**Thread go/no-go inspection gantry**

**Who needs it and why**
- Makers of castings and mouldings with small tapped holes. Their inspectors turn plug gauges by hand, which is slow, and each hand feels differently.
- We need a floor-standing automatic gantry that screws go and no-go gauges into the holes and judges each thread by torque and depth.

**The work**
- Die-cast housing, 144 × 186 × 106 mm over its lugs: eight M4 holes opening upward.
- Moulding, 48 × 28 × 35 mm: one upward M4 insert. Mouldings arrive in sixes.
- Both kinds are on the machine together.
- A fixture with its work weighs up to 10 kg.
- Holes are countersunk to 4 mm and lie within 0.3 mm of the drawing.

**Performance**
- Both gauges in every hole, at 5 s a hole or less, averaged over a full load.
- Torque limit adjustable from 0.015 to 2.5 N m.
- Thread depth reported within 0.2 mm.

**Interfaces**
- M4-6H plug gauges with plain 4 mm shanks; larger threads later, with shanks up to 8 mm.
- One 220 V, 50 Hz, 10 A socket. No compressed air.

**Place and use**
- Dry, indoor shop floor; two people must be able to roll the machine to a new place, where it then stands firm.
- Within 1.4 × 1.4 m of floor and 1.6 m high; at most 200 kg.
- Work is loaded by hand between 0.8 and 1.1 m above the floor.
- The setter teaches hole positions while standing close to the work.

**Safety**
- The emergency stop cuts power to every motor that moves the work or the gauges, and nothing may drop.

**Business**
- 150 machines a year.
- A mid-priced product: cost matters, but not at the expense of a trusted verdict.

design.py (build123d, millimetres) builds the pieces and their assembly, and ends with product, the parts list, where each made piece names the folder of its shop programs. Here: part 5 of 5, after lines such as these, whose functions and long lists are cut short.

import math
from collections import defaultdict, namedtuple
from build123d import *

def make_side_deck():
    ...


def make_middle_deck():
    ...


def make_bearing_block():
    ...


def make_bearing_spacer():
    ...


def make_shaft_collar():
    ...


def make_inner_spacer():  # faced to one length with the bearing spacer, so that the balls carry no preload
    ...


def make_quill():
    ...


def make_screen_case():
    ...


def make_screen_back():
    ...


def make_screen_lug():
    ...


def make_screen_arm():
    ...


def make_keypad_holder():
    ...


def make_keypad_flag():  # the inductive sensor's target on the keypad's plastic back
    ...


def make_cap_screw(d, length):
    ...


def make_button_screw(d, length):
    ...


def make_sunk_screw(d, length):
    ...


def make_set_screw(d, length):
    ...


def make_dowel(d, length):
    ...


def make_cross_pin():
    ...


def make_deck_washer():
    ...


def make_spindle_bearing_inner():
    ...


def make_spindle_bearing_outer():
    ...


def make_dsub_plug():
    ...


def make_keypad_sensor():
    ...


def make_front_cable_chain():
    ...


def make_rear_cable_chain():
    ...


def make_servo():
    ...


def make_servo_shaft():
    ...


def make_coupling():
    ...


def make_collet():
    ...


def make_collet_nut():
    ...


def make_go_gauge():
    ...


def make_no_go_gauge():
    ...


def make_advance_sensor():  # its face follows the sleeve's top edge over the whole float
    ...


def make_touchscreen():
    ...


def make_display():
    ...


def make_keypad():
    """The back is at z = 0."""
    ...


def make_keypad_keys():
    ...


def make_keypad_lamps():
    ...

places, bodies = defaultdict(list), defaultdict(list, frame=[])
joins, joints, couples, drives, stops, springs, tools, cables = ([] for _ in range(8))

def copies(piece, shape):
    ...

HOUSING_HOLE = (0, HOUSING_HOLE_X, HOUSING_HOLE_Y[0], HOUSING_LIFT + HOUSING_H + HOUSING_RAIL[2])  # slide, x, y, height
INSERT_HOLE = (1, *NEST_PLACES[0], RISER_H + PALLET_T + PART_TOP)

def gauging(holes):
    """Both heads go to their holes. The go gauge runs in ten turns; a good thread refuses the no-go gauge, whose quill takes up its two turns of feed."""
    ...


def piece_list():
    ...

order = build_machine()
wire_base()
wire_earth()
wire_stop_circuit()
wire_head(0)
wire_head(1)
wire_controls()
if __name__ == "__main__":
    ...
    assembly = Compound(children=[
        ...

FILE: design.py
        *copies("Quill", make_quill()),  # Quill
        *copies("Cross pin", make_cross_pin()),  # Cross pin
        *copies("Bearing block", make_bearing_block()),  # Bearing block
        *copies("Bearing spacer", make_bearing_spacer()),  # Bearing spacer
        *copies("Inner spacer", make_inner_spacer()),  # Inner spacer
        *copies("Spindle bearing outer", make_spindle_bearing_outer()),  # Spindle bearing outer
        *copies("Spindle bearing inner", make_spindle_bearing_inner()),  # Spindle bearing inner
        *copies("Shaft collar", make_shaft_collar()),  # Shaft collar
        *copies("Coupling", make_coupling()),  # Coupling
        *copies("Advance sensor", make_advance_sensor()),  # Advance sensor
        *copies("Servo", make_servo()),  # Servo
        *copies("Servo shaft", make_servo_shaft()),  # Servo shaft
        *copies("Collet", make_collet()),  # Collet
        *copies("Go gauge", make_go_gauge()),  # Go gauge
        *copies("Collet nut", make_collet_nut()),  # Collet nut
        *copies("No go gauge", make_no_go_gauge()),  # No go gauge
        *copies("Front cable chain", make_front_cable_chain()),  # Front cable chain
        *copies("Rear cable chain", make_rear_cable_chain()),  # Rear cable chain
        *copies("Screen arm", make_screen_arm()),  # Screen arm
        *copies("Screen case", make_screen_case()),  # Screen case
        *copies("Touchscreen", make_touchscreen()),  # Touchscreen
        *copies("Display", make_display()),  # Display
        *copies("Screen back", make_screen_back()),  # Screen back
        *copies("Screen lug", make_screen_lug()),  # Screen lug
        *copies("Keypad holder", make_keypad_holder()),  # Keypad holder
        *copies("Keypad sensor", make_keypad_sensor()),  # Keypad sensor
        *copies("Keypad", make_keypad()),  # Keypad
        *copies("Keypad keys", make_keypad_keys()),  # Keypad keys
        *copies("Keypad lamps", make_keypad_lamps()),  # Keypad lamps
        *copies("Keypad flag", make_keypad_flag()),  # Keypad flag
        *copies("Dsub plug", make_dsub_plug()),  # Dsub plug
        *copies("Side deck", make_side_deck()),  # Side deck
        *copies("Deck washer", make_deck_washer()),  # Deck washer
        *copies("Middle deck", make_middle_deck()),  # Middle deck
        *copies("Button screw M3x6", make_button_screw(3, 6)),  # Button screw M3x6
        *copies("Button screw M3x8", make_button_screw(3, 8)),  # Button screw M3x8
        *copies("Button screw M3x10", make_button_screw(3, 10)),  # Button screw M3x10
        *copies("Button screw M3x12", make_button_screw(3, 12)),  # Button screw M3x12
        *copies("Button screw M3x16", make_button_screw(3, 16)),  # Button screw M3x16
        *copies("Button screw M4x6", make_button_screw(4, 6)),  # Button screw M4x6
        *copies("Button screw M4x8", make_button_screw(4, 8)),  # Button screw M4x8
        *copies("Button screw M4x10", make_button_screw(4, 10)),  # Button screw M4x10
        *copies("Button screw M4x16", make_button_screw(4, 16)),  # Button screw M4x16
        *copies("Button screw M4x35", make_button_screw(4, 35)),  # Button screw M4x35
        *copies("Button screw M4x40", make_button_screw(4, 40)),  # Button screw M4x40
        *copies("Button screw M5x8", make_button_screw(5, 8)),  # Button screw M5x8
        *copies("Button screw M5x40", make_button_screw(5, 40)),  # Button screw M5x40
        *copies("Cap screw M3x8", make_cap_screw(3, 8)),  # Cap screw M3x8
        *copies("Cap screw M3x10", make_cap_screw(3, 10)),  # Cap screw M3x10
        *copies("Cap screw M3x16", make_cap_screw(3, 16)),  # Cap screw M3x16
        *copies("Cap screw M4x6", make_cap_screw(4, 6)),  # Cap screw M4x6
        *copies("Cap screw M4x12", make_cap_screw(4, 12)),  # Cap screw M4x12
        *copies("Cap screw M4x16", make_cap_screw(4, 16)),  # Cap screw M4x16
        *copies("Cap screw M4x20", make_cap_screw(4, 20)),  # Cap screw M4x20
        *copies("Cap screw M4x25", make_cap_screw(4, 25)),  # Cap screw M4x25
        *copies("Cap screw M5x12", make_cap_screw(5, 12)),  # Cap screw M5x12
        *copies("Cap screw M5x16", make_cap_screw(5, 16)),  # Cap screw M5x16
        *copies("Cap screw M5x20", make_cap_screw(5, 20)),  # Cap screw M5x20
        *copies("Cap screw M5x30", make_cap_screw(5, 30)),  # Cap screw M5x30
        *copies("Cap screw M5x35", make_cap_screw(5, 35)),  # Cap screw M5x35
        *copies("Cap screw M6x10", make_cap_screw(6, 10)),  # Cap screw M6x10
        *copies("Cap screw M6x20", make_cap_screw(6, 20)),  # Cap screw M6x20
        *copies("Cap screw M8x12", make_cap_screw(8, 12)),  # Cap screw M8x12
        *copies("Dowel 3x10", make_dowel(3, 10)),  # Dowel 3x10
        *copies("Dowel 4x10", make_dowel(4, 10)),  # Dowel 4x10
        *copies("Dowel 4x16", make_dowel(4, 16)),  # Dowel 4x16
        *copies("Dowel 4x24", make_dowel(4, 24)),  # Dowel 4x24
        *copies("Dowel 6x16", make_dowel(6, 16)),  # Dowel 6x16
        *copies("Set screw M3x20", make_set_screw(3, 20)),  # Set screw M3x20
        *copies("Set screw M4x6", make_set_screw(4, 6)),  # Set screw M4x6
        *copies("Sunk screw M4x12", make_sunk_screw(4, 12)),  # Sunk screw M4x12
    ])

    product = {
        "name": "Thread go/no-go inspection gantry",
        "yearly": 150,
        "pieces": piece_list(),
        "bodies": dict(bodies),
        "joins": joins,
        "joints": joints,
        "stops": stops,
        "couples": couples,
        "springs": springs,
        "drives": drives,
        "tools": tools,
        # 220 V, 10 A: fused inlet > breaker in the rear panel > rocker switch > terminal block, in 3 x 1 mm2.
        #   The terminal block feeds the logic supply, and through the contactor the motor supply and both servo drives.
        # Earth: inlet > earth bar, and from there one wire each to the tray, rear panel, both base sides, nose, beam and terminal block;
        #   terminal block > supplies and drives > servos > head plates; base sides and rear panel > deck covers, by toothed washers.
        # 48 V, 12.5 A: motor supply > six stepper drives (5.6 A peak each), in 2 x 0.75 mm2.
        # 24 V, 4.2 A: logic supply > controller, fan and safety relay > contactor coil and brake board; the controller passes it on to sensors, buttons, screen and keypad.
        # Stepper drives 1 to 6 run X2, X1, Z1, Z2, Y1 and Y2 (4 A, on Z 3 A) over 4 x 0.75 mm2; each has a step and direction lead from the controller.
        # Servo drives 1 and 2 run the spindles (8.5 A peak) over 4 x 0.75 mm2, whose fourth core earths the motor, and read their encoders over screened leads.
        # The brake board switches the two Z brakes (0.2 A each) and the reject buzzer from three controller outputs.
        # Six home sensors, the keypad sensor and three buttons go to controller inputs, the advance sensors to its analogue inputs,
        #   the buttons' lamps to its outputs; screen, keypad and spare port go by D-sub.
        # Both contacts of the stop button go to the safety relay. Its first output holds the contactor, and so all eight drives. Its second feeds
        #   the brake board through the motor supply's DC-OK contact: a stop, or the loss of 48 V, sets both brakes whatever the controller does.
        #   It closes again only on the right-hand red button (reset), with the contactor's mirror contact shut; its NC contact tells the controller.
        # The bridge is wired on the bench, through the beam's hatches and the columns' open ends; its leads plug in on the tray and at the head connectors.
        "cables": cables,
        "order": order,
        "show": gauging((INSERT_HOLE, HOUSING_HOLE)),
        "carries": [{"on": [f"Pallet-{k}"], "newtons": 100} for k in (1, 2)],
        "spec": {"grams": 160000, "volts": 220, "watts": 1500, "loads": [{"joint": f"spindle {k}", "newton_metres": 2.5} for k in (1, 2)]},
    }
